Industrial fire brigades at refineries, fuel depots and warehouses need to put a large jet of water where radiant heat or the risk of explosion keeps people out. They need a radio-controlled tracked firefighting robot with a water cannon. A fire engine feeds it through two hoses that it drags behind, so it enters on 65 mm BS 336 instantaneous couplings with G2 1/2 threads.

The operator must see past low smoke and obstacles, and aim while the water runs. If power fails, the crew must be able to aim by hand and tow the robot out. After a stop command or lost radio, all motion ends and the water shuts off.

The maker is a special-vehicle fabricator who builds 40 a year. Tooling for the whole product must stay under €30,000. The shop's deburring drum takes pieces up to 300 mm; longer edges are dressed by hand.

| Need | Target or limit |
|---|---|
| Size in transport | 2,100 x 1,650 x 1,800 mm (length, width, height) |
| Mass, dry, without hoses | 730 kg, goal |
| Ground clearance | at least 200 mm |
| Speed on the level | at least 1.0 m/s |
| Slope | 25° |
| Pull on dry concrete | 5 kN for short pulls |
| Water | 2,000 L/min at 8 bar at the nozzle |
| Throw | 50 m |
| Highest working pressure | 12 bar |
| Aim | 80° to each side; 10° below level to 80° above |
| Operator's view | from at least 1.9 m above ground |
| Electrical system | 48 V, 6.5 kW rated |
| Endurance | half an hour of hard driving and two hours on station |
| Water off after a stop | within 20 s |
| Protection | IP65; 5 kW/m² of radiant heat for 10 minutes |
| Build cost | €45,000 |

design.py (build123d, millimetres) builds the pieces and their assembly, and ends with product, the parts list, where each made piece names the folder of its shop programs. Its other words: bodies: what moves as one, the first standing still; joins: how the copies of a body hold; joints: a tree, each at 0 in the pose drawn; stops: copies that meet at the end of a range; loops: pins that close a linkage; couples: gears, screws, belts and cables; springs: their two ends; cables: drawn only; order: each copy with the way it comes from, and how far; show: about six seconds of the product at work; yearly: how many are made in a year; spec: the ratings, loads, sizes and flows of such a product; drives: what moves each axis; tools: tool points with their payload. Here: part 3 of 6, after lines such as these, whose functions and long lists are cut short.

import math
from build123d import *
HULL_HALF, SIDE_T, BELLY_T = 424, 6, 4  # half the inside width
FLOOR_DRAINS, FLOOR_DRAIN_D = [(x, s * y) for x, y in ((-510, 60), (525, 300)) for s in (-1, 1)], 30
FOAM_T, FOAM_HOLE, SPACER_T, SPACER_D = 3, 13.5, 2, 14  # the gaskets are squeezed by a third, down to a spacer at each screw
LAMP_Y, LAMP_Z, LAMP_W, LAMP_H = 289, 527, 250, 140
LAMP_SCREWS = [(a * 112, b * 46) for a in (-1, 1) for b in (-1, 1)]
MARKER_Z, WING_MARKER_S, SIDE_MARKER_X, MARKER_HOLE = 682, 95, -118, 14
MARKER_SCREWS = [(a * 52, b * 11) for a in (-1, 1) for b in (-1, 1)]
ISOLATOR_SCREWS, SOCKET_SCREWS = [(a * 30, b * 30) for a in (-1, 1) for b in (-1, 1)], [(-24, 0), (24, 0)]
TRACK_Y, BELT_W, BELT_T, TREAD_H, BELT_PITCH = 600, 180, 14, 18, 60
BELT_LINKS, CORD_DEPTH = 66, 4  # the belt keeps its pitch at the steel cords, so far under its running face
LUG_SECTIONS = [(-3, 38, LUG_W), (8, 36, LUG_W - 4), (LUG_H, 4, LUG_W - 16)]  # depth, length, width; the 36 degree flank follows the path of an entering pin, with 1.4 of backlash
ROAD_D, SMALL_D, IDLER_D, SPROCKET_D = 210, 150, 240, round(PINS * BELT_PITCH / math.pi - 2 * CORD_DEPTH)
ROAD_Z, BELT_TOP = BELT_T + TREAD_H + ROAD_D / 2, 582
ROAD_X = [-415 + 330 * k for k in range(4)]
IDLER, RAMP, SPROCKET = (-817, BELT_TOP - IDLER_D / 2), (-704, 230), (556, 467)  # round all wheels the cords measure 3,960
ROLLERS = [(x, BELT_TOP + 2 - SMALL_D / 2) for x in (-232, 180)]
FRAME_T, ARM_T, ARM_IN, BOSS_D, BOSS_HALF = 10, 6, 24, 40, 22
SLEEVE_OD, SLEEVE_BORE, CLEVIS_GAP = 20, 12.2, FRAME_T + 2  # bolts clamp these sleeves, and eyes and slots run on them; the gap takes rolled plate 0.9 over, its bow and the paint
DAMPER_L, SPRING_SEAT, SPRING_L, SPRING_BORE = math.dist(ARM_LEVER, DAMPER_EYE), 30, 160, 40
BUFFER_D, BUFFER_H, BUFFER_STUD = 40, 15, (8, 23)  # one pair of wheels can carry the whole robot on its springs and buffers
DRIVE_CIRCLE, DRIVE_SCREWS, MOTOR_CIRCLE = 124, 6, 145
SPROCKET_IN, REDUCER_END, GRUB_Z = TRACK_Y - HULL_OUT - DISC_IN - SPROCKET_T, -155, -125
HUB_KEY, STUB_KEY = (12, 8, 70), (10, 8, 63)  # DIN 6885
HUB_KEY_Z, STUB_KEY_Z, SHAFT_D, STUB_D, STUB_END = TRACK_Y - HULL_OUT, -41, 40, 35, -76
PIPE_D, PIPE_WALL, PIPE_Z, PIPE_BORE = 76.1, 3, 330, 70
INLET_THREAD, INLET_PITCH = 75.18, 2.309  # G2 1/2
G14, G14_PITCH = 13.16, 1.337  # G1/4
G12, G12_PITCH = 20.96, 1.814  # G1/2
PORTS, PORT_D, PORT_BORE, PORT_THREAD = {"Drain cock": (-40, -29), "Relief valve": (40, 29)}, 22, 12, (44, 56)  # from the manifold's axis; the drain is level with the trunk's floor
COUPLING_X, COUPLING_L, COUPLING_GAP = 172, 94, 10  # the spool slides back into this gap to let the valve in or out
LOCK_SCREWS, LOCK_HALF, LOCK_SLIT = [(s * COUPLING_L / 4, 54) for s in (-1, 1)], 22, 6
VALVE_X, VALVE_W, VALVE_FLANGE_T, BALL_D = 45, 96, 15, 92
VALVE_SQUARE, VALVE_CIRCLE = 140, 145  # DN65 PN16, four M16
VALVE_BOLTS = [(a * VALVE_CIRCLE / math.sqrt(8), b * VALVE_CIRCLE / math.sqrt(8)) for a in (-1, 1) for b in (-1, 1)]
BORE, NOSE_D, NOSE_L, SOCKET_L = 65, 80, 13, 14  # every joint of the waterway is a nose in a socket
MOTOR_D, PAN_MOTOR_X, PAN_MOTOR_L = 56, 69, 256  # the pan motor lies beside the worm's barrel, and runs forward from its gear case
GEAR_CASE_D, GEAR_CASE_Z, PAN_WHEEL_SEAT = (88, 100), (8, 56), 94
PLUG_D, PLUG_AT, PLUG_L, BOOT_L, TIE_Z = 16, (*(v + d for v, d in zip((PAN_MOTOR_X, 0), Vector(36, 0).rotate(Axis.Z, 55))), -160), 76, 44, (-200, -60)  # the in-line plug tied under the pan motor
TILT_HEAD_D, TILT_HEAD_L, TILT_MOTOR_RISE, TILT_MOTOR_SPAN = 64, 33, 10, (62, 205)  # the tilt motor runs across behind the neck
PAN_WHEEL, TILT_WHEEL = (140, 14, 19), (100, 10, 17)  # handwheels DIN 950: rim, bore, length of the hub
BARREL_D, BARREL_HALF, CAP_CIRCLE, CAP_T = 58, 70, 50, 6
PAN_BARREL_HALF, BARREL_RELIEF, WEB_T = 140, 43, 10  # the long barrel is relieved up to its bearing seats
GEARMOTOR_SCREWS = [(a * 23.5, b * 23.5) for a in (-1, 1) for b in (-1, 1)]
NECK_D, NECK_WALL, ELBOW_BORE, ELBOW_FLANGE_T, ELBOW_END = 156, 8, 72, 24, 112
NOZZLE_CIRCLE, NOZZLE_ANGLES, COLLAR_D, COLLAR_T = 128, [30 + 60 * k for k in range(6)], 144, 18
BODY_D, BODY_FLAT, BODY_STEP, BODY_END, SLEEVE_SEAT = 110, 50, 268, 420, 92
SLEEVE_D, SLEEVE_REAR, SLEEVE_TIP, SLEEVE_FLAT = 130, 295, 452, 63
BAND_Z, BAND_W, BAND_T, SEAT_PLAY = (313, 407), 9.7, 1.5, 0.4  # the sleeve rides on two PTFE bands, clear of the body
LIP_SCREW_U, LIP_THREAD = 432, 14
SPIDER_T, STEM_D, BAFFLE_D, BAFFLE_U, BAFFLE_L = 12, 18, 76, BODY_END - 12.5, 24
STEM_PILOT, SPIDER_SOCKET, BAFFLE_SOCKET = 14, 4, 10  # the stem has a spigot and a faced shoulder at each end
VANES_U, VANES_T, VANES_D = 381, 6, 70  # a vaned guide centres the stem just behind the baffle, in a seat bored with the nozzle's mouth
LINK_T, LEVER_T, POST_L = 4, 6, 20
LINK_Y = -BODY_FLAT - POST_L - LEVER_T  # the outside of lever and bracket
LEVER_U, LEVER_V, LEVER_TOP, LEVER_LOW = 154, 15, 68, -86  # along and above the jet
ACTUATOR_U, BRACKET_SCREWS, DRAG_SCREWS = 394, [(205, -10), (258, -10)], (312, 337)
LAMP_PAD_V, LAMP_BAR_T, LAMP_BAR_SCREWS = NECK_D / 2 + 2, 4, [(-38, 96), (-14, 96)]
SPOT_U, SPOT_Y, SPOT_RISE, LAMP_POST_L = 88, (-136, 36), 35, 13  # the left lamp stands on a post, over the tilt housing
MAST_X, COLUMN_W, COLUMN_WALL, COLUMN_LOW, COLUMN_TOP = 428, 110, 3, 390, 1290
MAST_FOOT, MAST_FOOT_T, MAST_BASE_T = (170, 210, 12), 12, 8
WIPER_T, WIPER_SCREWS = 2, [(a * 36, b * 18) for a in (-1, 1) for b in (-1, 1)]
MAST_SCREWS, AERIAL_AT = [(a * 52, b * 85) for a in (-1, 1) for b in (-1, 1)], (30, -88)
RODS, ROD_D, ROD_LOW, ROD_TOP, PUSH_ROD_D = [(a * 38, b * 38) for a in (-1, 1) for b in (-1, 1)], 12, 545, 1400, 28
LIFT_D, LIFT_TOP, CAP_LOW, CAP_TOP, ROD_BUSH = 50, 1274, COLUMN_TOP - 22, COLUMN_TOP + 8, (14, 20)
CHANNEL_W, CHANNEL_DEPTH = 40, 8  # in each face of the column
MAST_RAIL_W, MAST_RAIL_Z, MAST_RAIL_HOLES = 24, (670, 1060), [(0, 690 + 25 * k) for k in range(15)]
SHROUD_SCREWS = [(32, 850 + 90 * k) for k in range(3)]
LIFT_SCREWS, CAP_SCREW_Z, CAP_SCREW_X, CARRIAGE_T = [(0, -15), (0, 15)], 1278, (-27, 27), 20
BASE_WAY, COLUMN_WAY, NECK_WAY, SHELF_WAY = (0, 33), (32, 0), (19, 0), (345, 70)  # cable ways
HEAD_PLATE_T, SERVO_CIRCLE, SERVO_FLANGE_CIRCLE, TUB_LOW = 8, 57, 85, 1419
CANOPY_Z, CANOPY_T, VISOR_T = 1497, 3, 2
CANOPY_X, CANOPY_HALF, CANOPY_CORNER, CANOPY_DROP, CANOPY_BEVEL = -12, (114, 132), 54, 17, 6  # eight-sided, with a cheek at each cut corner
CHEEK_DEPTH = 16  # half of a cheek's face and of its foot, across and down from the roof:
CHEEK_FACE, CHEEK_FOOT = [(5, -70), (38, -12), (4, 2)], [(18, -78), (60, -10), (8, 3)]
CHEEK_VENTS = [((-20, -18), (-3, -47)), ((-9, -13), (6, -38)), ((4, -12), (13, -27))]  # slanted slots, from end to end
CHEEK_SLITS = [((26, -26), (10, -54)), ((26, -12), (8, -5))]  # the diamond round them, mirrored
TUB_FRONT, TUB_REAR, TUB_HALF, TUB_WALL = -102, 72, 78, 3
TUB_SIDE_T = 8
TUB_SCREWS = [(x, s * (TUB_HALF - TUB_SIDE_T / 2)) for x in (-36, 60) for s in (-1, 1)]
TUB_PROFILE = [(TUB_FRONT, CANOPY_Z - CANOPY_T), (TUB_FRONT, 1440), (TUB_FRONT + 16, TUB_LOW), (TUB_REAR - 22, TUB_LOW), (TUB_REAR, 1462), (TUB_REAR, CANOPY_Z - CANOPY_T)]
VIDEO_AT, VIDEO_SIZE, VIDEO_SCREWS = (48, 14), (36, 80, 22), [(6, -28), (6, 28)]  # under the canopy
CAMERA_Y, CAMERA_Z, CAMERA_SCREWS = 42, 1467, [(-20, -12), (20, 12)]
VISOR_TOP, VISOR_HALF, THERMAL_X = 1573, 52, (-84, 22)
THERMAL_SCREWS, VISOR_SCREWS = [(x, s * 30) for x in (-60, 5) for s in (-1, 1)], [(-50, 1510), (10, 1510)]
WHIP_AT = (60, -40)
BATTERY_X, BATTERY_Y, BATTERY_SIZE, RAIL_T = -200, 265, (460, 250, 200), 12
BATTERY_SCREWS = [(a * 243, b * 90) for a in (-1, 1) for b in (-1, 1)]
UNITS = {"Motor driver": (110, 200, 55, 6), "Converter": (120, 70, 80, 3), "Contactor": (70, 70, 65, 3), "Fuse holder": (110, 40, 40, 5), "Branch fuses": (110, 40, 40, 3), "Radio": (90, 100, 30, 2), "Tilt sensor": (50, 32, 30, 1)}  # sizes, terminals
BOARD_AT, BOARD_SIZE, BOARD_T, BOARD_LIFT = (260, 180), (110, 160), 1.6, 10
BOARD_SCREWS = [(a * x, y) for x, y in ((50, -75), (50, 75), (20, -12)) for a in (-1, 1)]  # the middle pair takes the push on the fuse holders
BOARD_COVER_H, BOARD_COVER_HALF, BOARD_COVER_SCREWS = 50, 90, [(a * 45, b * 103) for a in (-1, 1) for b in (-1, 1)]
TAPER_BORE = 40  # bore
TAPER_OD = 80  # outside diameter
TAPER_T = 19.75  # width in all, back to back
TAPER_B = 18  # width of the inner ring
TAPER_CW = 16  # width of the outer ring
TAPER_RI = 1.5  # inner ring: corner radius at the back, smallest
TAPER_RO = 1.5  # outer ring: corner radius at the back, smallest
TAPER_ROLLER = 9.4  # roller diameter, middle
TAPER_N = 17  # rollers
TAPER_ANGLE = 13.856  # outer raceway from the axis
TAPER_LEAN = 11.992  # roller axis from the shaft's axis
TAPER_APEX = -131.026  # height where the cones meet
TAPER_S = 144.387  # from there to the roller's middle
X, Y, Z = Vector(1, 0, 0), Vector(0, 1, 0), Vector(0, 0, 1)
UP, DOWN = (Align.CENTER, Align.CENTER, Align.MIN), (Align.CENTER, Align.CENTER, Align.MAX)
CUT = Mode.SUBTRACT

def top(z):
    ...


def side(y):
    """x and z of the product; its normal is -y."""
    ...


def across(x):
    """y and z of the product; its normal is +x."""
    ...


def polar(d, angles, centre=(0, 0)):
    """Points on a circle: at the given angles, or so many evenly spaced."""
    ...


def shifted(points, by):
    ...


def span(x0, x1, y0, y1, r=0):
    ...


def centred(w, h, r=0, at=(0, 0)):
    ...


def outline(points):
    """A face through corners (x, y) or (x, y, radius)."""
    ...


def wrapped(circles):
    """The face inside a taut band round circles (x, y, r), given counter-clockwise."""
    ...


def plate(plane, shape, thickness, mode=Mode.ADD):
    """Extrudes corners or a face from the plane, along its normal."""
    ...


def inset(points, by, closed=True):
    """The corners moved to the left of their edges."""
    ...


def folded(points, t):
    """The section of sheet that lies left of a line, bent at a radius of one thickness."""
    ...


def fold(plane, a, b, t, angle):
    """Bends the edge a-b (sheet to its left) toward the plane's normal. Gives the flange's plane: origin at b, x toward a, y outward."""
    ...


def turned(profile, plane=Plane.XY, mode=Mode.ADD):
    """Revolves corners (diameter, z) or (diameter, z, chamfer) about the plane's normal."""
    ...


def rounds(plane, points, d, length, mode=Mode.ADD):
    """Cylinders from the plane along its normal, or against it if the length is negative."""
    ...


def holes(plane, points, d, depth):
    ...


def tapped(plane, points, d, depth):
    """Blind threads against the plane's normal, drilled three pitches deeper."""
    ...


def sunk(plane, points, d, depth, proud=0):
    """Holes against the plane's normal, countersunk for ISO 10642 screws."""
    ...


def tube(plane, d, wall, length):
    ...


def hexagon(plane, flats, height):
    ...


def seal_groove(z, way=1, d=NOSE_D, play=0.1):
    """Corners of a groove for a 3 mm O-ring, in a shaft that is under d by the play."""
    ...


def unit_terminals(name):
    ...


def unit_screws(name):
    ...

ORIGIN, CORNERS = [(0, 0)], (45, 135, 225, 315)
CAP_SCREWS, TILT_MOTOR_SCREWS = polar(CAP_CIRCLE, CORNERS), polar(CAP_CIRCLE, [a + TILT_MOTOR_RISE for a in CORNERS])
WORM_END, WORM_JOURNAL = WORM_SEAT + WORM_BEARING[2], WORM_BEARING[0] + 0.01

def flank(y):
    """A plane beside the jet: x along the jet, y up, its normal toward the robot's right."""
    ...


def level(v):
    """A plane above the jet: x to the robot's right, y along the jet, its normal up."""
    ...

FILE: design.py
def make_nozzle_body():
    start, collar, seat = ELBOW_END - NOSE_L, ELBOW_END + COLLAR_T, SLEEVE_SEAT - SEAT_PLAY
    floor, half = SLEEVE_SEAT - 2 * BAND_T, (BAND_W + 0.3) / 2
    rear, front = ([(seat, z - half), (floor, z - half), (floor, z + half), (seat, z + half)] for z in BAND_Z)
    with BuildPart() as part:
        turned([(BORE, start), (NOSE_D - 0.1, start, 1), *seal_groove(start + 6), (NOSE_D - 0.1, ELBOW_END), (COLLAR_D, ELBOW_END, 1), (COLLAR_D, collar, 1), (BODY_D, collar),
                (BODY_D, BODY_STEP, 1), (seat, BODY_STEP), *rear, *seal_groove(BODY_END - 45, 1, SLEEVE_SEAT, SEAT_PLAY), *front, (seat, BODY_END, 1), (BORE + 14, BODY_END),
                (VANES_D, BODY_END - 6.5), (VANES_D, VANES_U - 2), (BORE, VANES_U - 2)])
        holes(top(ELBOW_END), polar(NOZZLE_CIRCLE, NOZZLE_ANGLES), 6.6, COLLAR_T)
        plate(flank(-BODY_FLAT), span(collar + 6, BODY_STEP, -40, 40), -10, CUT)
        tapped(Plane((-BODY_FLAT, 0, 0), Z, -X), [(u, -v) for u, v in [(LEVER_U, LEVER_V), *BRACKET_SCREWS]], 6, 11)
    return part.part


LIP_SEATS = [Plane((s * (SLEEVE_D + 4) / 2, 0, LIP_SCREW_U), Z, X * s) for s in (-1, 1)]


def make_nozzle_sleeve():  # forward, its bore straightens the sheet to a jet; drawn back 21, its lip lets out 120 degrees of fog
    bore = SLEEVE_SEAT + 0.1
    with BuildPart() as part:
        turned([(bore, SLEEVE_REAR, 1.5), (SLEEVE_D, SLEEVE_REAR, 2), (SLEEVE_D, SLEEVE_TIP - 32), (SLEEVE_D + 4, SLEEVE_TIP - 30), (SLEEVE_D + 4, SLEEVE_TIP, 3),
                (SLEEVE_D - 10, SLEEVE_TIP), (bore, SLEEVE_TIP - 8)])
        plate(level(-SLEEVE_FLAT), span(-30, 30, SLEEVE_REAR, DRAG_SCREWS[1] + 14), -6, CUT)
        tapped(Plane((0, SLEEVE_FLAT, 0), X, Y), [(0, -u) for u in DRAG_SCREWS], 5, 9)
        for face in LIP_SEATS:
            tapped(face, ORIGIN, 6, LIP_THREAD)
    return part.part


def make_spider():  # carries the 4 kN that 12 bar put on the baffle
    with BuildPart() as part:
        rounds(top(0), ORIGIN, NOSE_D - 0.4, SPIDER_T)
        with BuildSketch() as windows:
            Circle(BORE / 2)
            Rectangle(24, 24, rotation=45, mode=CUT)
            with PolarLocations(BORE / 4, 4):
                Rectangle(BORE / 2 + 2, 8, mode=CUT)
            fillet(windows.vertices(), 2)
        extrude(amount=SPIDER_T, mode=CUT)
        holes(top(0), ORIGIN, 8.4, SPIDER_T)
        holes(top(SPIDER_T), ORIGIN, STEM_PILOT, -SPIDER_SOCKET)
    return part.part


def stem_guide(stock=0):
    with BuildPart() as part:
        rounds(top(0), ORIGIN, VANES_D - 0.05 + 2 * stock, VANES_T)
        with BuildSketch() as windows:
            Circle(VANES_D / 2 - 3.5)
            Rectangle(STEM_D + 4, STEM_D + 4, rotation=45, mode=CUT)
            with PolarLocations(VANES_D / 4, 4):
                Rectangle(VANES_D / 2, 4, mode=CUT)
            fillet(windows.vertices(), 2)
        extrude(amount=VANES_T, mode=CUT)
        holes(top(0), ORIGIN, STEM_PILOT - 2 * stock, VANES_T)
    return part.part


def make_stem_guide():  # rim and bore are ground in one chucking; it floats along its seat, so the spider alone takes the thrust
    return stem_guide()


STEM_START, BAFFLE_NECK = ELBOW_END - NOSE_L, VANES_U + VANES_T
STEM_THREAD = 22


def make_baffle_stem():
    rear, front, pilot = STEM_START - SPIDER_SOCKET + 1, BAFFLE_NECK + BAFFLE_SOCKET - 1, STEM_PILOT - 0.04
    with BuildPart() as part:
        turned([(0, rear), (pilot, rear, 0.5), (pilot, STEM_START), (STEM_D, STEM_START), (STEM_D, VANES_U), (pilot, VANES_U), (pilot, front, 0.5), (0, front)])
        tapped(top(front), ORIGIN, 8, STEM_THREAD)
        tapped(Plane((0, 0, rear), X, -Z), ORIGIN, 8, STEM_THREAD)
    return part.part


def make_baffle():  # leaves a ring of 1,100 mm2: 40 L/s at 8 bar
    neck, d = BAFFLE_NECK - BAFFLE_U, STEM_D + 4
    with BuildPart() as part:
        turned([(8.4, neck + BAFFLE_SOCKET), (STEM_PILOT, neck + BAFFLE_SOCKET), (STEM_PILOT, neck), (d, neck), (d, 1), (BAFFLE_D, 17), (BAFFLE_D, BAFFLE_L, 0.5), (8.4, BAFFLE_L)])
    return part.part


def make_actuator_bracket():
    (u, v), half = BRACKET_SCREWS[0], 14
    with BuildPart() as part:
        plate(top(0), [(u - half, v - half, 10), (ACTUATOR_U + half, v - half, 42), (ACTUATOR_U + half, LEVER_TOP + 12, 11), (ACTUATOR_U - half, LEVER_TOP + 12, 11),
                       (ACTUATOR_U - half, v + half, 8), (u - half, v + half, 10)], LEVER_T)
        holes(top(0), BRACKET_SCREWS, 6.6, LEVER_T)
        holes(top(0), [(ACTUATOR_U, LEVER_TOP)], 6, LEVER_T)
    return part.part


def make_nozzle_lever():
    with BuildPart() as part:
        plate(top(0), wrapped([(0, LEVER_TOP, 10), (-0.5, LEVER_V, 15), (0, LEVER_LOW, 10), (0.5, LEVER_V, 15)]), LEVER_T)
        holes(top(0), [(0, LEVER_V)], 10, LEVER_T)
        holes(top(0), [(0, LEVER_TOP), (0, LEVER_LOW)], 6, LEVER_T)
    return part.part


def make_bracket_post():
    with BuildPart() as part:
        turned([(6.4, 0), (16, 0, 0.5), (16, POST_L, 0.5), (6.4, POST_L)])
    return part.part


def make_lever_post():
    with BuildPart() as part:
        turned([(6.2, 0), (16, 0, 0.5), (16, POST_L - 0.2), (9.92, POST_L - 0.2), (9.92, POST_L + LEVER_T + 0.2, 0.3), (6.2, POST_L + LEVER_T + 0.2)])
    return part.part


def make_drag_link():
    t, edge, u0, u1 = LINK_T, LINK_Y + 3, 188, 232
    with BuildPart() as part:
        face = level(-SLEEVE_FLAT - t)
        plate(face, [(edge, u0), (12, u0, 20), (12, DRAG_SCREWS[1] + 12, 6), (-12, DRAG_SCREWS[1] + 12, 6), (-12, u1, 12), (edge, u1)], t)
        holes(face, [(0, u) for u in DRAG_SCREWS], 5.5, t)
        leaf = fold(face, (edge, u1), (edge, u0), t, -90)
        slot = (LEVER_U - u0, -LEVER_LOW - SLEEVE_FLAT - 2 * t)
        plate(leaf, [(0, 0), (u1 - u0, 0), (u1 - u0, 30, 12), (slot[0] - 13, 30, 8), (slot[0] - 13, 0, 6)], t)
        plate(leaf, centred(8.2, 17, 4.1, slot), t, CUT)
    return part.part


def make_lamp_bar():
    with BuildPart() as part:
        face = level(LAMP_PAD_V)
        plate(face, span(SPOT_Y[0] - 16, SPOT_Y[1] + 16, SPOT_U - 16, SPOT_U + 20, 8), LAMP_BAR_T)
        holes(face, [(y, SPOT_U) for y in SPOT_Y], 8.5, LAMP_BAR_T)
        holes(face, LAMP_BAR_SCREWS, 6.6, LAMP_BAR_T)
    return part.part


def make_lamp_post():
    with BuildPart() as part:
        turned([(8.5, 0), (28, 0, 0.5), (28, LAMP_POST_L, 0.5), (8.5, LAMP_POST_L)])
    return part.part


# ================================================================ Mast and head, drawn about the mast's axis
def column_section(within=0):
    """The column's outline, so far within its skin: a square with bevelled corners and a channel in each face."""
    half, floor, mouth, bevel = COLUMN_W / 2, COLUMN_W / 2 - CHANNEL_DEPTH, CHANNEL_W / 2, 3
    face = [(half, bevel - half), (half, -mouth), (floor, 3 - mouth), (floor, mouth - 3), (half, mouth), (half, half - bevel)]
    return inset([tuple(Vector(*p).rotate(Axis.Z, 90 * k)) for k in range(4) for p in face], within)


def make_mast_column():
    with BuildPart() as part:
        plate(top(COLUMN_LOW), column_section(), COLUMN_TOP - COLUMN_LOW)
        plate(top(COLUMN_LOW), column_section(COLUMN_WALL), COLUMN_TOP - COLUMN_LOW, CUT)
        holes(side(COLUMN_W), [(x, CAP_SCREW_Z) for x in CAP_SCREW_X], 5.5, 2 * COLUMN_W)
        holes(side(COLUMN_W), SHROUD_SCREWS, 4, 2 * COLUMN_W)
    return part.part


def make_mast_rail():  # in the front channel, tapped M8 for sensors and lamps
    with BuildPart() as part:
        face = across(-COLUMN_W / 2)
        plate(face, span(-MAST_RAIL_W / 2, MAST_RAIL_W / 2, *MAST_RAIL_Z, 4), CHANNEL_DEPTH)
        holes(face, MAST_RAIL_HOLES, 8, CHANNEL_DEPTH)
    return part.part

def make_mast_foot():
    with BuildPart() as part:
        plate(top(0), centred(*MAST_FOOT), MAST_FOOT_T)
        plate(top(0), column_section(-0.2), MAST_FOOT_T, CUT)
        holes(top(0), MAST_SCREWS, 6.6, MAST_FOOT_T)
        holes(top(0), [AERIAL_AT], 12, MAST_FOOT_T)
    return part.part


def make_mast_gasket():  # closed-cell EPDM
    with BuildPart() as part:
        plate(top(0), centred(*MAST_FOOT), FOAM_T)
        plate(top(0), centred(COLUMN_W + 2, COLUMN_W + 2, 3), FOAM_T, CUT)
        holes(top(0), MAST_SCREWS + [AERIAL_AT], FOAM_HOLE, FOAM_T)
    return part.part


def make_mast_base():
    with BuildPart() as part:
        plate(top(0), centred(COLUMN_W - 2, COLUMN_W - 2, 4), -MAST_BASE_T)
        holes(top(0), LIFT_SCREWS, 6.6, -MAST_BASE_T)
        holes(top(0), [BASE_WAY], 24, -MAST_BASE_T)
    return part.part


def make_mast_shroud():
    t, half, front = 2, COLUMN_W / 2, -COLUMN_W / 2 - 4
    with BuildPart() as part:
        plate(top(830), folded([(half, half + t), (front, half + t), (front, -half - t), (half, -half - t)], t), COLUMN_TOP - 830)
        plate(side(COLUMN_W), span(front - 10, -5, 820, 1053), 2 * COLUMN_W, CUT)
        plate(side(COLUMN_W), span(-49, -35, COLUMN_TOP - 37, COLUMN_TOP + 10, 2), 2 * COLUMN_W, CUT)  # notches under the cap
        holes(side(COLUMN_W), [(x, CAP_SCREW_Z) for x in CAP_SCREW_X], 5.5, 2 * COLUMN_W)
        holes(side(COLUMN_W), SHROUD_SCREWS, 4.5, 2 * COLUMN_W)
    return part.part


GUIDE_W, CARRIAGE_W = COLUMN_W - 2 * COLUMN_WALL - 0.8, COLUMN_W - 2 * COLUMN_WALL - 4
NOTCH_AT, NOTCH_W, NOTCH_R = COLUMN_W / 2 - CHANNEL_DEPTH - COLUMN_WALL - 2, CHANNEL_W + 6, 4  # cap and carriage clear the column's channels
LIFT_BORE, LIFT_SOCKET = LIFT_D + 0.3, LIFT_TOP + 2 - CAP_LOW


def channel_notches(z, depth):
    for k in range(4):
        plate(top(z).rotated((0, 0, 90 * k)), span(NOTCH_AT, COLUMN_W, -NOTCH_W / 2, NOTCH_W / 2, NOTCH_R), depth, CUT)


def make_mast_cap():
    with BuildPart() as part:
        plate(top(COLUMN_TOP), centred(COLUMN_W + 12, COLUMN_W + 12, 6), CAP_TOP - COLUMN_TOP)
        plate(top(COLUMN_TOP), centred(GUIDE_W, GUIDE_W, 4), CAP_LOW - COLUMN_TOP)
        channel_notches(COLUMN_TOP, CAP_LOW - COLUMN_TOP)
        for points, d in ((RODS, ROD_BUSH[0]), (ORIGIN, PUSH_ROD_D + 1), ([COLUMN_WAY], 7)):
            holes(top(CAP_TOP), points, d, CAP_LOW - CAP_TOP)
        holes(top(CAP_LOW), ORIGIN, LIFT_BORE, LIFT_SOCKET)  # steadies the actuator's tube
        tapped(top(CAP_TOP), WIPER_SCREWS, 4, 10)
        for s in (-1, 1):
            tapped(Plane((0, s * GUIDE_W / 2, CAP_SCREW_Z), X, Y * s), [(x, 0) for x in CAP_SCREW_X], 5, 13)
    return part.part


def wiper_leaf(play):
    with BuildPart() as part:
        plate(top(0), centred(COLUMN_W, COLUMN_W, 6), WIPER_T)
        for points, d in ((RODS, ROD_D), (ORIGIN, PUSH_ROD_D), ([COLUMN_WAY], 5.6)):
            holes(top(0), points, d + play, WIPER_T)
        holes(top(0), WIPER_SCREWS, 4.5, WIPER_T)
    return part.part


def make_mast_wiper():  # hugs the rods and the cable
    return wiper_leaf(-0.6)


def make_wiper_plate():
    return wiper_leaf(4)


def mast_carriage(stock=0):
    with BuildPart() as part:
        plate(top(0), centred(CARRIAGE_W, CARRIAGE_W, 4), -CARRIAGE_T)
        channel_notches(0, -CARRIAGE_T)
        holes(top(0), ORIGIN, LIFT_BORE - 2 * stock, -CARRIAGE_T)
        holes(top(0), RODS, 6.6, -CARRIAGE_T)
        plate(top(0), span(0, COLUMN_WAY[0] + 6, -5, 5, 4), -CARRIAGE_T, CUT)
    return part.part


def make_mast_carriage():  # runs on the actuator's tube, well clear of the column; heat only opens its bore
    return mast_carriage()


def make_mast_rod():
    with BuildPart() as part:
        rounds(top(ROD_LOW), ORIGIN, ROD_D, ROD_TOP - ROD_LOW)
        tapped(top(ROD_TOP), ORIGIN, 6, 15)
        tapped(Plane((0, 0, ROD_LOW), X, -Z), ORIGIN, 6, 15)
    return part.part


def make_head_plate():
    with BuildPart() as part:
        plate(top(0), centred(100, 100, 12), HEAD_PLATE_T)
        sunk(top(HEAD_PLATE_T), RODS, 6, HEAD_PLATE_T)
        sunk(top(HEAD_PLATE_T), ORIGIN, 6, HEAD_PLATE_T)
        holes(top(0), polar(SERVO_CIRCLE, CORNERS), 5.5, HEAD_PLATE_T)
        holes(top(0), [NECK_WAY], 10, HEAD_PLATE_T)
    return part.part


def make_camera_tub():  # front, floor and back
    half = TUB_HALF - TUB_SIDE_T
    with BuildPart() as part:
        plate(side(half), folded(TUB_PROFILE, TUB_WALL), 2 * half)
        holes(top(TUB_LOW), ORIGIN, 74.5, TUB_WALL)
        holes(top(TUB_LOW), [(-75, -55), (-75, 55)], 6, TUB_WALL)  # drains
        holes(top(TUB_LOW), polar(SERVO_FLANGE_CIRCLE, CORNERS), 4.5, TUB_WALL)
        for s in (-1, 1):
            holes(across(TUB_FRONT), [(s * CAMERA_Y, CAMERA_Z)], 32.6, TUB_WALL)
            holes(across(TUB_FRONT), [(s * CAMERA_Y - y, CAMERA_Z + z) for y, z in CAMERA_SCREWS], 3.4, TUB_WALL)
    return part.part


def make_tub_side():
    with BuildPart() as part:
        plate(side(TUB_SIDE_T / 2), [TUB_PROFILE[0], *[(*p, 2 * TUB_WALL) for p in TUB_PROFILE[1:-1]], TUB_PROFILE[-1]], TUB_SIDE_T)
        tapped(top(CANOPY_Z - CANOPY_T), [(x, 0) for x, y in TUB_SCREWS if y > 0], 4, 11)
    return part.part


def canopy_plan(within=0):
    (a, b), c = CANOPY_HALF, CANOPY_CORNER
    half = [(a - c, -b), (a, c - b), (a, b - c), (a - c, b)]
    return shifted(inset(half + [(-x, -y) for x, y in half], within), (CANOPY_X, 0))


def make_canopy():
    t, (a, b), low = CANOPY_T, CANOPY_HALF, CANOPY_Z - CANOPY_DROP
    face, foot = (half + [(-x, y) for x, y in half[::-1]] for half in (CHEEK_FACE, CHEEK_FOOT))
    cheeks = [Plane((CANOPY_X + i * (a - CANOPY_CORNER / 2), k * (b - CANOPY_CORNER / 2), CANOPY_Z), (-k, i, 0), (i, k, 0)).offset(3) for i in (-1, 1) for k in (-1, 1)]
    with BuildSketch() as vents:
        for width, slots in ((6, CHEEK_VENTS), (2, CHEEK_SLITS + [[(-x, y) for x, y in slit] for slit in CHEEK_SLITS])):
            for start, end in slots:
                SlotCenterPoint((Vector(*start) + Vector(*end)) / 2, end, width)
    with BuildPart() as part:
        loft([top(z) * outline(canopy_plan(within)) for z, within in ((low, 0), (CANOPY_Z - CANOPY_BEVEL, 0), (CANOPY_Z, 2 * CANOPY_BEVEL))], ruled=True)
        loft([top(z) * outline(canopy_plan(within)) for z, within in ((low, t + 1), (CANOPY_Z - CANOPY_BEVEL - t, t + 1), (CANOPY_Z - t, 2 * CANOPY_BEVEL + t))], ruled=True, mode=CUT)
        for cheek in cheeks:
            loft([cheek.offset(-CHEEK_DEPTH) * outline(foot), cheek * outline(face)], ruled=True)
            extrude(cheek * vents.sketch, -CHEEK_DEPTH, mode=CUT)
        holes(top(CANOPY_Z), TUB_SCREWS + THERMAL_SCREWS + shifted(VIDEO_SCREWS, VIDEO_AT), 4.5, -t)
        holes(top(CANOPY_Z), [(-25, 0)], 16, -t)
        holes(top(CANOPY_Z), [WHIP_AT], 6.5, -t)
    return part.part


def make_visor():
    t, half, front, rear = VISOR_T, VISOR_HALF - 2 * VISOR_T, -116, 25
    length, drop = rear - front, VISOR_TOP - CANOPY_Z - 2 * t - 0.5
    with BuildPart() as part:
        face = top(VISOR_TOP - t)
        plate(face, span(front, rear, -half, half), t)
        for s in (-1, 1):
            leaf = fold(face, *[(rear, s * half), (front, s * half)][::s], t, -90)
            plate(leaf, [(x if s > 0 else length - x, v) for x, v in ((0, 0), (length, 0), (length + 16, drop), (34, drop), (4, 26))], t)
        holes(side(VISOR_HALF), VISOR_SCREWS, 4.5, 2 * VISOR_HALF)
    return part.part


# ================================================================ Controller
def make_controller_board():
    with BuildPart() as part:
        plate(top(0), centred(*BOARD_SIZE), BOARD_T)
        holes(top(0), BOARD_SCREWS, 3.2, BOARD_T)
    return part.part


def make_board_cover():
    t, half, h = 2, BOARD_COVER_HALF, BOARD_COVER_H
    with BuildPart() as part:
        plate(across(-60), folded([(half + 23, t), (half, t), (half, h), (-half, h), (-half, t), (-half - 23, t)], t), 120)
        holes(top(0), BOARD_COVER_SCREWS, 5.5, t)
    return part.part


# ================================================================ Bought units
def make_belt():
    wheels = [(ROAD_X[0], ROAD_Z, ROAD_D), (ROAD_X[-1], ROAD_Z, ROAD_D), (*SPROCKET, SPROCKET_D), *[(*p, SMALL_D) for p in ROLLERS[::-1]], (*IDLER, IDLER_D), (*RAMP, SMALL_D)]
    band = lambda out: wrapped([(x, z, d / 2 + out) for x, z, d in wheels])
    path = band(CORD_DEPTH).outer_wire()
    start = path.param_at_point(polar(SPROCKET_D + 2 * CORD_DEPTH, [45], SPROCKET)[0])
    reach = BELT_W / 2
    blocks = [Solid.make_loft([Wire.make_polygon([(x + slant * 18 + e * half, s * y, z) for y, slant, e in ((6, 0, -1), (6, 0, 1), (edge, 1, 1), (edge, 1, -1))])
                               for z, half, edge in ((BELT_T - 9, 21, reach - 0.5), (BELT_T + TREAD_H, 11, reach - 4))], True) for s, x in ((-1, -9), (1, -9))]
    lug = Solid.make_loft([Wire.make_polygon([(x, y, -depth) for x, y, _ in centred(long, wide)]) for depth, long, wide in LUG_SECTIONS], True)

    def station(k):
        u = (start + k / BELT_LINKS) % 1
        p, way = path.position_at(u), path.tangent_at(u)
        return Location(Plane((p.X, 0, p.Y), (-way.X, 0, -way.Y), (way.Y, 0, -way.X))) * Pos(0, 0, -CORD_DEPTH)

    with BuildPart() as part:
        plate(side(reach), band(BELT_T), BELT_W)
        plate(side(reach), band(-0.5), BELT_W, CUT)  # the wheels bed into the rubber
        add([station(k + shift) * solid for k in range(BELT_LINKS) for solid, shift in ((lug, 0), (blocks[0], 0), (blocks[1], 0.5))])
        plate(top(0), centred(2000, 400), -20, CUT)  # the tread flattens on the ground
    return part.part


def make_damper_body():
    with BuildPart() as part:
        turned([(0, 21), (62, 21, 2), (62, SPRING_SEAT), (38, SPRING_SEAT), (38, 140, 2), (12.1, 140), (12.1, 36), (0, 36)])
        for s in (-1, 1):
            plate(side(s * CLEVIS_GAP / 2), [(-13, 22), (-13, -13, 13), (13, -13, 13), (13, 22)], -6 * s)
        holes(side(20), ORIGIN, 12.1, 40)
    return part.part


def make_damper_rod():
    seat = SPRING_SEAT + SPRING_L
    with BuildPart() as part:
        turned([(0, 76), (12, 76), (12, seat - 8), (38, seat - 8), (38, seat), (62, seat), (62, seat + 5, 1), (16, seat + 5), (16, DAMPER_L - 8), (0, DAMPER_L - 8)])
        rounds(side(ARM_IN - 0.3), [(0, DAMPER_L)], SLEEVE_OD + 10, 2 * ARM_IN - 0.6)
        holes(side(ARM_IN), [(0, DAMPER_L)], SLEEVE_OD + 0.1, 2 * ARM_IN)
    return part.part


def make_coil_spring(bore, wire, length):
    with BuildPart() as part:
        tube(top(0), bore + 2 * wire, wire, length)
    return part.part


def make_bump_stop():
    stud, length = BUFFER_STUD
    with BuildPart() as part:
        turned([(0, -BUFFER_H), (BUFFER_D, -BUFFER_H, 1), (BUFFER_D, 0), (stud, 0), (stud, length), (0, length)])
    return part.part


def make_reducer_case():
    with BuildPart() as part:
        turned([(60, -SIDE_T), (142, -SIDE_T, 2), (142, -60), (136, -62), (136, REDUCER_END + 20), (60, REDUCER_END + 20)])
        plate(top(REDUCER_END), centred(130, 130, 12), 20)
        holes(top(REDUCER_END), ORIGIN, 60, 20)
        holes(top(REDUCER_END), ORIGIN, 110.05, 4)
        holes(top(-SIDE_T), polar(DRIVE_CIRCLE, DRIVE_SCREWS), 10, -22)
        holes(top(REDUCER_END), polar(MOTOR_CIRCLE, CORNERS), 8, 18)
        holes(across(0), [(0, GRUB_Z)], 10, 80)
        holes(across(0), [(0, STUB_KEY_Z)], 10, -80)
    return part.part


def make_reducer_output():
    with BuildPart() as part:
        turned([(STUB_D, -8, 0.5), (59.9, -8), (59.9, -86), (0, -86), (0, STUB_END - 3), (STUB_D, STUB_END - 3)])
        plate(top(-8), span(0, STUB_D / 2 + 3.3, -STUB_KEY[0] / 2, STUB_KEY[0] / 2), STUB_END + 5, CUT)
        holes(across(-17), [(0, STUB_KEY_Z)], 6, -15)
    return part.part


def make_reducer_input():
    with BuildPart() as part:
        turned([(22, REDUCER_END + 8, 0.5), (59.9, REDUCER_END + 8), (59.9, -86.2), (0, -86.2), (0, REDUCER_END + 55), (22, REDUCER_END + 55)])
        plate(top(REDUCER_END + 8), span(0, 13.8, -3, 3), 47, CUT)
        holes(across(12), [(0, GRUB_Z)], 6, 20)
    return part.part


def make_drive_motor():
    with BuildPart() as part:
        plate(top(0), centred(130, 130, 12), -12)
        turned([(0, -12), (124, -12), (124, -170), (118, -172), (118, -215), (96, -218), (96, -240, 4), (0, -240)])  # winding, brake, encoder
        rounds(top(0), ORIGIN, 110, 3.5)
        plate(top(-110), span(-25, 25, 50, 78, 4), -55)  # terminal box
        plate(across(-5), [(50, -187), (50, -201), (88, -201, 4), (88, -172, 3), (80, -172, 3), (80, -187, 3)], 10)  # the brake's release lever
        holes(top(3.5), ORIGIN, 60, -160)
        holes(top(0), polar(MOTOR_CIRCLE, CORNERS), 9, -12)
    return part.part


def make_drive_motor_rotor():
    with BuildPart() as part:
        turned([(0, -156), (59.9, -156), (59.9, 2), (21.99, 2), (21.99, 50, 1), (0, 50)])
        plate(top(12), span(0, 13.5, -3, 3), 34)
    return part.part


def make_taper_outer_ring():
    slope = math.tan(math.radians(TAPER_ANGLE))
    with BuildPart() as ring:
        Cylinder(TAPER_OD / 2, TAPER_CW, align=(Align.CENTER, Align.CENTER, Align.MIN))
        fillet(ring.edges().filter_by(GeomType.CIRCLE).sort_by(Axis.Z)[0], TAPER_RO)
        Cone(0.04 - TAPER_APEX * slope, 0.04 + (TAPER_CW - TAPER_APEX) * slope, TAPER_CW, align=(Align.CENTER, Align.CENTER, Align.MIN), mode=Mode.SUBTRACT)
    return ring.part


def make_taper_inner_ring():
    half = math.radians(TAPER_ANGLE - TAPER_LEAN)  # the roller's own taper
    slope = math.tan(math.radians(TAPER_LEAN) - half)
    long = 0.68 * TAPER_B
    low, high = TAPER_T - 0.87 * TAPER_B, TAPER_T - 0.19 * TAPER_B  # the raceway lies between two ribs
    r_low, r_high = (low - TAPER_APEX) * slope + 0.05, (high - TAPER_APEX) * slope + 0.05
    cage = (TAPER_BORE + TAPER_OD) / 4 + 0.2 * TAPER_ROLLER
    flare = 0.41 * TAPER_B * math.tan(math.radians(TAPER_LEAN))
    with BuildPart() as ring:
        with Locations((0, 0, (low + high) / 2)):
            Cone(cage - flare, cage + flare, 0.82 * TAPER_B)
            Cone(cage - flare - 0.12 * TAPER_ROLLER, cage + flare - 0.12 * TAPER_ROLLER, 0.82 * TAPER_B, mode=Mode.SUBTRACT)
        with Locations(*[Rot(0, 0, 360 * k / TAPER_N) * Pos(0, 0, TAPER_APEX) * Rot(0, TAPER_LEAN, 0) * Pos(0, 0, TAPER_S) for k in range(TAPER_N)]):
            Cone((TAPER_S - long / 2) * math.tan(half), (TAPER_S + long / 2) * math.tan(half), long)
        with BuildSketch(Plane.XZ):
            Polygon((TAPER_BORE / 2, TAPER_T - TAPER_B), (r_low + 0.12 * TAPER_ROLLER, TAPER_T - TAPER_B), (r_low + 0.12 * TAPER_ROLLER, low), (r_low, low), (r_high, high),
                    (r_high + 0.35 * TAPER_ROLLER, high), (r_high + 0.35 * TAPER_ROLLER, TAPER_T), (TAPER_BORE / 2, TAPER_T), align=None)
        revolve(axis=Axis.Z)
        fillet(ring.edges().filter_by(GeomType.CIRCLE).group_by(Axis.Z)[-1].sort_by(SortBy.RADIUS)[0], TAPER_RI)
    return ring.part


def make_shaft_nut():
    with BuildPart() as part:
        turned([(SHAFT_D, 0), (58, 0, 1), (58, 9, 3), (SHAFT_D, 9)])
        with PolarLocations(29, 4):
            Box(5, 6, 20, mode=CUT)
    return part.part


def make_shaft_seal():
    with BuildPart() as part:
        turned([(49.6, 1), (54, 0), (54, 7), (76, 7), (76, 0), (80, 0), (80, 10), (52, 10), (49.6, 3)])
    return part.part


def make_battery():
    length, width, height = BATTERY_SIZE
    with BuildPart() as part:
        plate(top(0), centred(length, width, 10), height)
        plate(top(0), centred(length + 50, width - 30, 8), 4)
        holes(top(0), BATTERY_SCREWS, 9, 4)
        rounds(top(height), [(length / 2 - 40, y) for y in (-40, 40)], 22, 18)  # poles
        rounds(top(height), [(length / 2 - 40, 0)], 14, 12)  # CAN socket
        for x in (-134, 120):  # handles
            plate(across(x), [(-60, height), (-50, height), (-50, height + 22), (50, height + 22), (50, height), (60, height), (60, height + 32, 8), (-60, height + 32, 8)], 14)
    return part.part


def make_unit(name):
    """A sealed electrical unit on a base plate, with a row of terminals on its lid."""
    length, width, height, _ = UNITS[name]
    with BuildPart() as part:
        plate(top(0), centred(length, width + 28, 4), 4)
        plate(top(0), centred(length - 2, width, 5), height)
        holes(top(0), unit_screws(name), 5.5, 4)
        rounds(top(height), unit_terminals(name), 16, 10)
        for k in range(1, int(width / 24)):
            for s in (-1, 1):
                plate(top(height), centred(length, 5, 0, (0, s * (k * 12 + 4))), -8, CUT)
    return part.part


def make_valve_body():
    with BuildPart() as part:
        plate(across(-VALVE_W / 2), centred(VALVE_SQUARE, VALVE_SQUARE, 18), VALVE_W)
        rounds(top(50), ORIGIN, 34, 50)
        plate(top(100), centred(110, 100, 14), 95)  # quarter-turn actuator
        Sphere(BALL_D / 2 + 0.1, mode=CUT)
        holes(across(-VALVE_W / 2), ORIGIN, 63, VALVE_W)
        holes(top(0), ORIGIN, 16.1, 95)
        for s in (-1, 1):
            holes(across(s * VALVE_W / 2), VALVE_BOLTS, 16, -22 * s)
            turned([(74, 0), (82, 0), (82, -2.3), (74, -2.3)], Plane((s * VALVE_W / 2, 0, 0), Y, X * s), CUT)  # O-ring groove
    return part.part


def make_valve_ball():
    with BuildPart() as part:
        Sphere(BALL_D / 2, rotation=(0, 90, 0))
        rounds(top(0), ORIGIN, 16, 94.9)
        holes(across(-VALVE_W / 2), ORIGIN, 63, VALVE_W)
    return part.part


def make_hose_coupling():  # 65 mm instantaneous, male, BS 336
    with BuildPart() as part:
        hexagon(top(0), 92, 34)
        turned([(0, 34), (82, 34), (82, 42), (66, 44), (66, 62), (82.5, 64), (82.5, 70), (71, 82), (71, 96, 2), (0, 96)])
        holes(top(0), ORIGIN, INLET_THREAD, 27.5)
        holes(top(0), ORIGIN, 57, 96)
    return part.part


def make_pipe_coupling():
    with BuildPart() as part:
        end = across(-COUPLING_L / 2)
        rounds(end, ORIGIN, 94, COUPLING_L)
        plate(end.offset(4), span(30, 63, -LOCK_HALF, LOCK_HALF, 1), COUPLING_L - 8)
        holes(end, ORIGIN, PIPE_D, COUPLING_L)
        plate(end, span(0, 70, -LOCK_SLIT / 2, LOCK_SLIT / 2), COUPLING_L, CUT)
        holes(top(0), LOCK_SCREWS, 9, LOCK_HALF)
        holes(top(0), LOCK_SCREWS, 8, -LOCK_HALF)
    return part.part


def make_drain_cock():
    with BuildPart() as part:
        hexagon(top(0), 27, 48)
        rounds(across(0), [(0, 28)], 12, -22)
        plate(across(-22), span(-6, 52, 22, 34, 5), -3)  # lever
        holes(top(0), ORIGIN, G12, 14)
        holes(top(48), ORIGIN, PORT_BORE, -12)
    return part.part


def make_relief_valve():
    with BuildPart() as part:
        hexagon(top(0), 27, 20)
        turned([(0, 20), (26, 20), (26, 52), (30, 52), (30, 66, 2), (0, 66)])
        holes(top(0), ORIGIN, G12, 14)
        holes(across(0), [(0, 30)], 10, 14)  # blows off downward
    return part.part


def make_floor_drain():  # its lips open to water from above and shut against water from below
    d = FLOOR_DRAIN_D
    with BuildPart() as part:
        turned([(d - 8, 1), (d + 10, 1), (d + 10, 0), (d, 0), (d, -BELLY_T), (d + 1.4, -BELLY_T), (4, -22), (0, -22), (0, -20), (d - 8, -BELLY_T)])
    return part.part


def make_cooling_valve():
    with BuildPart() as part:
        rounds(top(0), ORIGIN, G14, -9)
        hexagon(top(0), 27, 44)
        rounds(across(0), [(0, 24)], 30, 46)  # coil
        rounds(top(44), [(0, -6), (0, 6)], 11, 14)  # two screwed outlets
    return part.part


def make_spray_head():
    with BuildPart() as part:
        hexagon(top(0), 19, 9)
        turned([(0, -9), (G14, -9), (G14, 9), (18, 9), (18, 28), (8, 42), (0, 42)])
        holes(top(-9), ORIGIN, 3, 51)
    return part.part


def make_hose_fitting():
    with BuildPart() as part:
        hexagon(top(0), 17, 12)
        turned([(0, -9), (G14, -9), (G14, 22), (0, 22)])
        holes(top(-9), ORIGIN, 6, 31)
    return part.part


def make_gauge():
    with BuildPart() as part:
        turned([(0, -11), (G14, -11), (G14, 0), (18, 0), (18, 5), (62, 5, 3), (62, 22), (66, 22), (66, 28, 3), (0, 30)])
    return part.part


def gearmotor_spigot(half):
    """Centres a gear motor in the barrel, and holds the worm's bearing."""
    turned([(0, 1), (0, WORM_END - half + 2), (37, WORM_END - half + 2), (37, WORM_END - half), (41.9, WORM_END - half, 0.3), (41.9, 1)])


def wheel_seat(face, wheel):
    """A shaft's keyed end for a handwheel, tapped for its screw."""
    _, bore, hub = wheel
    rounds(face, ORIGIN, bore - 0.02, hub - 0.5)
    plate(face.offset(2), span(0, bore / 2 + 1.2, -1.5, 1.5), hub - 4)
    holes(face.offset(hub - 0.5), ORIGIN, 6, -12)


def make_pan_gearmotor():
    (front, rear), motor, nose = GEAR_CASE_Z, Plane((PAN_MOTOR_X, 0, 0)), -PAN_MOTOR_L
    with BuildPart() as part:
        plate(top(front), wrapped([(0, 0, GEAR_CASE_D[0] / 2), (PAN_MOTOR_X, 0, GEAR_CASE_D[1] / 2)]), rear - front)
        fillet(part.edges().filter_by(Plane.XY), 4)
        plate(top(0), centred(BARREL_D, BARREL_D, 4), front)
        gearmotor_spigot(PAN_BARREL_HALF)
        turned([(0, rear), (40, rear), (36, PAN_WHEEL_SEAT - 2), (0, PAN_WHEEL_SEAT - 2)])
        turned([(0, nose), (MOTOR_D + 2, nose, 3), (MOTOR_D + 2, nose + 44), (MOTOR_D, nose + 45), (MOTOR_D, front - 10), (MOTOR_D + 6, front - 10), (MOTOR_D + 6, front), (0, front)], motor)  # encoder cap, motor
        holes(top(0), GEARMOTOR_SCREWS, 4.5, 6)
        holes(top(6), GEARMOTOR_SCREWS, 8, rear)
        holes(top(PAN_WHEEL_SEAT), ORIGIN, 17.1, -200)
    return part.part


def make_pan_gearmotor_shaft():
    tip = WORM_END - PAN_BARREL_HALF + 0.5
    with BuildPart() as part:
        rounds(top(tip), ORIGIN, 17, PAN_WHEEL_SEAT - tip)
        plate(top(tip), centred(5.95, 15), -8)
        wheel_seat(top(PAN_WHEEL_SEAT), PAN_WHEEL)
    return part.part


TILT_SPINDLE = Plane((0, 0, TILT_HEAD_L / 2), X, Y)
TILT_WHEEL_SEAT = TILT_SPINDLE.offset(TILT_MOTOR_SPAN[1] + 2)


def make_tilt_gearmotor():
    start, end = TILT_MOTOR_SPAN
    with BuildPart() as part:
        turned([(0, 0), (TILT_HEAD_D, 0), (TILT_HEAD_D, TILT_HEAD_L, 1), (0, TILT_HEAD_L)])
        gearmotor_spigot(BARREL_HALF)
        turned([(0, 20), (28, 20), (28, start - 14), (MOTOR_D, start), (MOTOR_D, end, 2), (0, end)], TILT_SPINDLE)
        holes(top(0), CAP_SCREWS, 4.5, 6)
        holes(top(6), CAP_SCREWS, 8, TILT_HEAD_L)
        holes(top(-3), ORIGIN, 17.1, TILT_HEAD_L)
        holes(TILT_SPINDLE, ORIGIN, 14.1, end)
    return part.part


def make_tilt_gearmotor_shaft():
    tip = WORM_END - BARREL_HALF + 0.5
    with BuildPart() as part:
        rounds(top(tip), ORIGIN, 17, TILT_HEAD_L - 0.6)
        plate(top(tip), centred(5.95, 15), -8)
    return part.part


def make_tilt_gearmotor_spindle():
    with BuildPart() as part:
        rounds(TILT_WHEEL_SEAT, ORIGIN, 14, 7 - TILT_MOTOR_SPAN[1])
        wheel_seat(TILT_WHEEL_SEAT, TILT_WHEEL)
    return part.part


def make_handwheel(wheel):  # DIN 950: a round rim on three dished spokes
    d, bore, hub = wheel
    grip, dish, root = round(d / 9) + 1, hub + 6, bore / 2 + 4
    rim = (d - grip) / 2
    with BuildPart() as part:
        revolve(Plane.XZ * outline(centred(grip, grip, grip / 2 - 1, (rim, dish))), Axis.Z)
        turned([(0, 0), (bore + 16, 0, 1), (bore + 16, hub, 1), (0, hub)])
        for angle in (60, 180, 300):
            plate(Plane(Rot(0, 0, angle) * side(5).location), [(root, 2), (rim, dish - 2), (rim, dish + 3), (root, 11)], 10)
        holes(top(0), ORIGIN, bore, hub)
        plate(top(0), span(0, bore / 2 + 1.4, -1.5, 1.5), hub, CUT)
    return part.part


def make_grease_plug():  # DIN 908, G1/2
    with BuildPart() as part:
        turned([(0, -14), (G12, -14, 1), (G12, 0), (26, 0), (26, 4, 0.5), (0, 4)])
        plate(top(4), polar(10 / math.cos(math.pi / 6), 6), -7, CUT)
    return part.part


def make_nozzle_actuator():  # from its fixed eye along z; the eyes' axis is x
    with BuildPart() as part:
        plate(across(-26), span(-60, 13, 16, 160, 5), 38)
        plate(top(84), span(-27, 13, -61, 14), 2, CUT)  # seam between the halves of its case
        plate(top(84), span(-25, 11, -59, 12), 2)
        plate(across(-4.5), [(-10, 17), (-10, -10, 10), (10, -10, 10), (10, 17)], 9)
        rounds(top(160), ORIGIN, 22, 18)
        holes(top(178), ORIGIN, 14.1, -90)
        holes(across(-10), ORIGIN, 8.1, 20)
    return part.part


def make_nozzle_actuator_rod():
    eye = ACTUATOR_U - LEVER_U
    with BuildPart() as part:
        rounds(top(105), ORIGIN, 14, eye - 105 - 22)
        plate(across(-4.5), [(-6, eye - 23), (6, eye - 23), (9, eye + 9, 7), (-9, eye + 9, 7)], 9)
        holes(across(-10), [(0, eye)], 8.1, 20)
    return part.part


def make_lift_actuator():
    with BuildPart() as part:
        turned([(0, COLUMN_LOW), (LIFT_D, COLUMN_LOW, 1), (LIFT_D, LIFT_TOP, 1), (PUSH_ROD_D + 0.1, LIFT_TOP), (PUSH_ROD_D + 0.1, 455), (0, 455)])
        holes(top(COLUMN_LOW), LIFT_SCREWS, 6, 16)
    return part.part


def make_lift_rod():
    with BuildPart() as part:
        rounds(top(546), ORIGIN, PUSH_ROD_D, ROD_TOP - 546)
        holes(top(ROD_TOP), ORIGIN, 6, -16)
    return part.part


def make_pan_servo():
    with BuildPart() as part:
        turned([(68.1, TUB_LOW - 7), (93, TUB_LOW - 7), (93, TUB_LOW), (74, TUB_LOW), (74, TUB_LOW + 38, 2), (46, TUB_LOW + 38), (46, TUB_LOW + 6), (68.1, TUB_LOW + 6)])
        holes(top(TUB_LOW), polar(SERVO_FLANGE_CIRCLE, CORNERS), 4, -7)
    return part.part


def make_pan_servo_output():
    low = ROD_TOP + HEAD_PLATE_T
    with BuildPart() as part:
        tube(top(low), 68, 11, TUB_LOW + 5.9 - low)
        holes(top(low), polar(SERVO_CIRCLE, CORNERS), 5, 11)
    return part.part


def make_camera():
    with BuildPart() as part:
        plate(top(0), centred(50, 38, 4), -50)
        turned([(0, 0), (32, 0), (32, 9, 1), (24, 9), (22, 5), (0, 6)])
        holes(top(0), CAMERA_SCREWS, 3, -8)
    return part.part


def make_video_transmitter():
    with BuildPart() as part:
        plate(top(0), centred(*VIDEO_SIZE[:2], 3), -VIDEO_SIZE[2])
        holes(top(0), VIDEO_SCREWS, 4, -9)
    return part.part


THERMAL_LENS = Plane((THERMAL_X[0] - 6, 0, 1540), Y, -X)


def make_thermal_camera():
    half, (front, rear), high = VISOR_HALF - VISOR_T, THERMAL_X, VISOR_TOP - 2 * VISOR_T - 0.5
    with BuildPart() as part:
        plate(side(half), [(front + 4, CANOPY_Z), (rear + 14, CANOPY_Z), (rear, high), (front - 6, high), (front - 6, CANOPY_Z + 18)], 2 * half)
        holes(THERMAL_LENS, ORIGIN, 44, -4)
        holes(top(CANOPY_Z), THERMAL_SCREWS, 4, 9)
        for s in (-1, 1):
            holes(side(s * half), VISOR_SCREWS, 4, 9 * s)
    return part.part


def make_thermal_lens():
    with BuildPart() as part:
        turned([(0, -4), (44, -4), (44, -1), (20, 0), (0, 0)])
    return part.part

def make_whip_aerial():
    with BuildPart() as part:
        turned([(0, -10), (6, -10), (6, 0), (14, 0), (14, 12), (4, 18), (4, 96), (13, 98), (13, 108), (4, 110), (4, 132), (13, 135), (13, 145, 3), (0, 145)])
    return part.part


def make_rod_aerial():
    with BuildPart() as part:
        turned([(0, -12), (12, -12), (12, 0), (26, 0), (26, 40), (20, 44), (20, 654), (22, 654), (22, 676, 2), (0, 676)])
    return part.part


HEADLAMP_CUPS = [((i - 1.5) * 47, (k - 0.5) * 50) for i in range(4) for k in range(2)]


def make_headlamp():
    with BuildPart() as part:
        plate(top(0), centred(LAMP_W, LAMP_H, 30), 7)
        plate(top(0), centred(LAMP_W - 46, LAMP_H - 30, 20), -62)
        plate(top(7), centred(LAMP_W - 54, LAMP_H - 36, 8), -24, CUT)
        holes(top(0), LAMP_SCREWS, 5.5, 7)
    return part.part


def make_headlamp_reflector():
    with BuildPart() as part:
        plate(top(-17), centred(LAMP_W - 54, LAMP_H - 36, 8), 18)
        with Locations(*[(x, y, 1) for x, y in HEADLAMP_CUPS]):
            Cone(6, 22, 15, align=DOWN, mode=CUT)
    return part.part


def make_marker():
    with BuildPart() as part:
        plate(top(0), [(-70, -20, 14), (0, -30, 200), (70, -20, 14), (70, 20, 14), (0, 30, 200), (-70, 20, 14)], 8)
        for s in (-1, 1):  # guard bars
            plate(side(s * 23 + 2), [(-42, 8), (42, 8), (30, 27, 8), (-30, 27, 8)], 4)
        holes(top(0), MARKER_SCREWS, 4.5, 8)
        tube(top(0), MARKER_HOLE - 0.4, 2.3, -5)  # its grommet
    return part.part


def make_marker_lens():
    with BuildPart() as part:
        plate(side(20), [(-34, 8), (34, 8), (26, 25, 12), (-26, 25, 12)], 40)
    return part.part


def make_spot_lamp():  # stands on its tapped foot; shines along y
    with BuildPart() as part:
        plate(side(32), centred(70, 66, 22, (0, SPOT_RISE)), 64)
        chamfer(part.edges().filter_by(Plane.XZ), 4)
        plate(side(32), centred(44, 44, 14, (0, SPOT_RISE)), 4, CUT)
        for k in range(-2, 3):  # fins
            for s in (-1, 1):
                plate(side(12), centred(18, 5, 0, (s * 35, SPOT_RISE + 10 * k)), 50, CUT)
        plate(top(0), centred(26, 24, 3), 5)
        holes(top(0), ORIGIN, 8, 11)
    return part.part


def make_spot_lens():
    with BuildPart() as part:
        plate(side(31), centred(44, 44, 14, (0, SPOT_RISE)), 3)
    return part.part


def make_isolator():
    with BuildPart() as part:
        plate(top(0), centred(72, 72, 8), 5)
        turned([(0, -22), (52, -22), (52, 0), (66, 0), (66, 26, 3), (0, 26)])
        holes(top(0), ISOLATOR_SCREWS, 4.5, 5)
    return part.part


def make_isolator_knob():
    with BuildPart() as part:
        turned([(0, 26), (58, 26), (56, 33), (0, 33)])
        plate(across(-8), [(-30, 33), (30, 33), (26, 50, 6), (-26, 50, 6)], 16)
    return part.part


def make_charge_socket():
    with BuildPart() as part:
        plate(top(0), wrapped([(-24, 0, 7), (0, -0.5, 19), (24, 0, 7), (0, 0.5, 19)]), 3)
        turned([(0, -26), (28, -26), (28, 0), (32, 0), (32, 12), (36, 12), (36, 22, 2), (0, 22)])
        holes(top(0), SOCKET_SCREWS, 4.5, 3)
    return part.part


def make_stop_button():  # for a 22 mm panel hole
    with BuildPart() as part:
        turned([(0, -44), (21, -44), (21, -14), (22, -14), (22, 0), (29.5, 0), (29.5, 11, 1), (18, 11), (18, 20), (40, 20, 1), (40, 39, 7), (0, 39)])
    return part.part


def make_gland():  # M20 x 1.5
    with BuildPart() as part:
        hexagon(top(0), 24, 5)
        turned([(0, -10), (20, -10), (20, 8), (24, 8), (24, 20), (17, 26), (0, 26)])
        holes(top(-10), ORIGIN, 13, 36)
    return part.part


BULKHEAD_PLUG_H = 34


def make_bulkhead_plug():  # M20 x 1.5, with its keyed plug screwed on
    with BuildPart() as part:
        hexagon(top(0), 24, 5)
        turned([(0, -10), (20, -10), (20, 9), (26, 9, 1), (26, 21, 1), (21, 21), (21, BULKHEAD_PLUG_H, 2), (0, BULKHEAD_PLUG_H)])
    return part.part


def make_motor_plug():
    with BuildPart() as part:
        turned([(0, 0), (PLUG_D, 0, 2), (PLUG_D, 24), (PLUG_D - 2, 24), (PLUG_D - 2, 27), (PLUG_D, 27), (PLUG_D, 49), (PLUG_D - 2, 49), (PLUG_D - 2, 52), (PLUG_D, 52), (PLUG_D, PLUG_L, 2), (0, PLUG_L)])
    return part.part
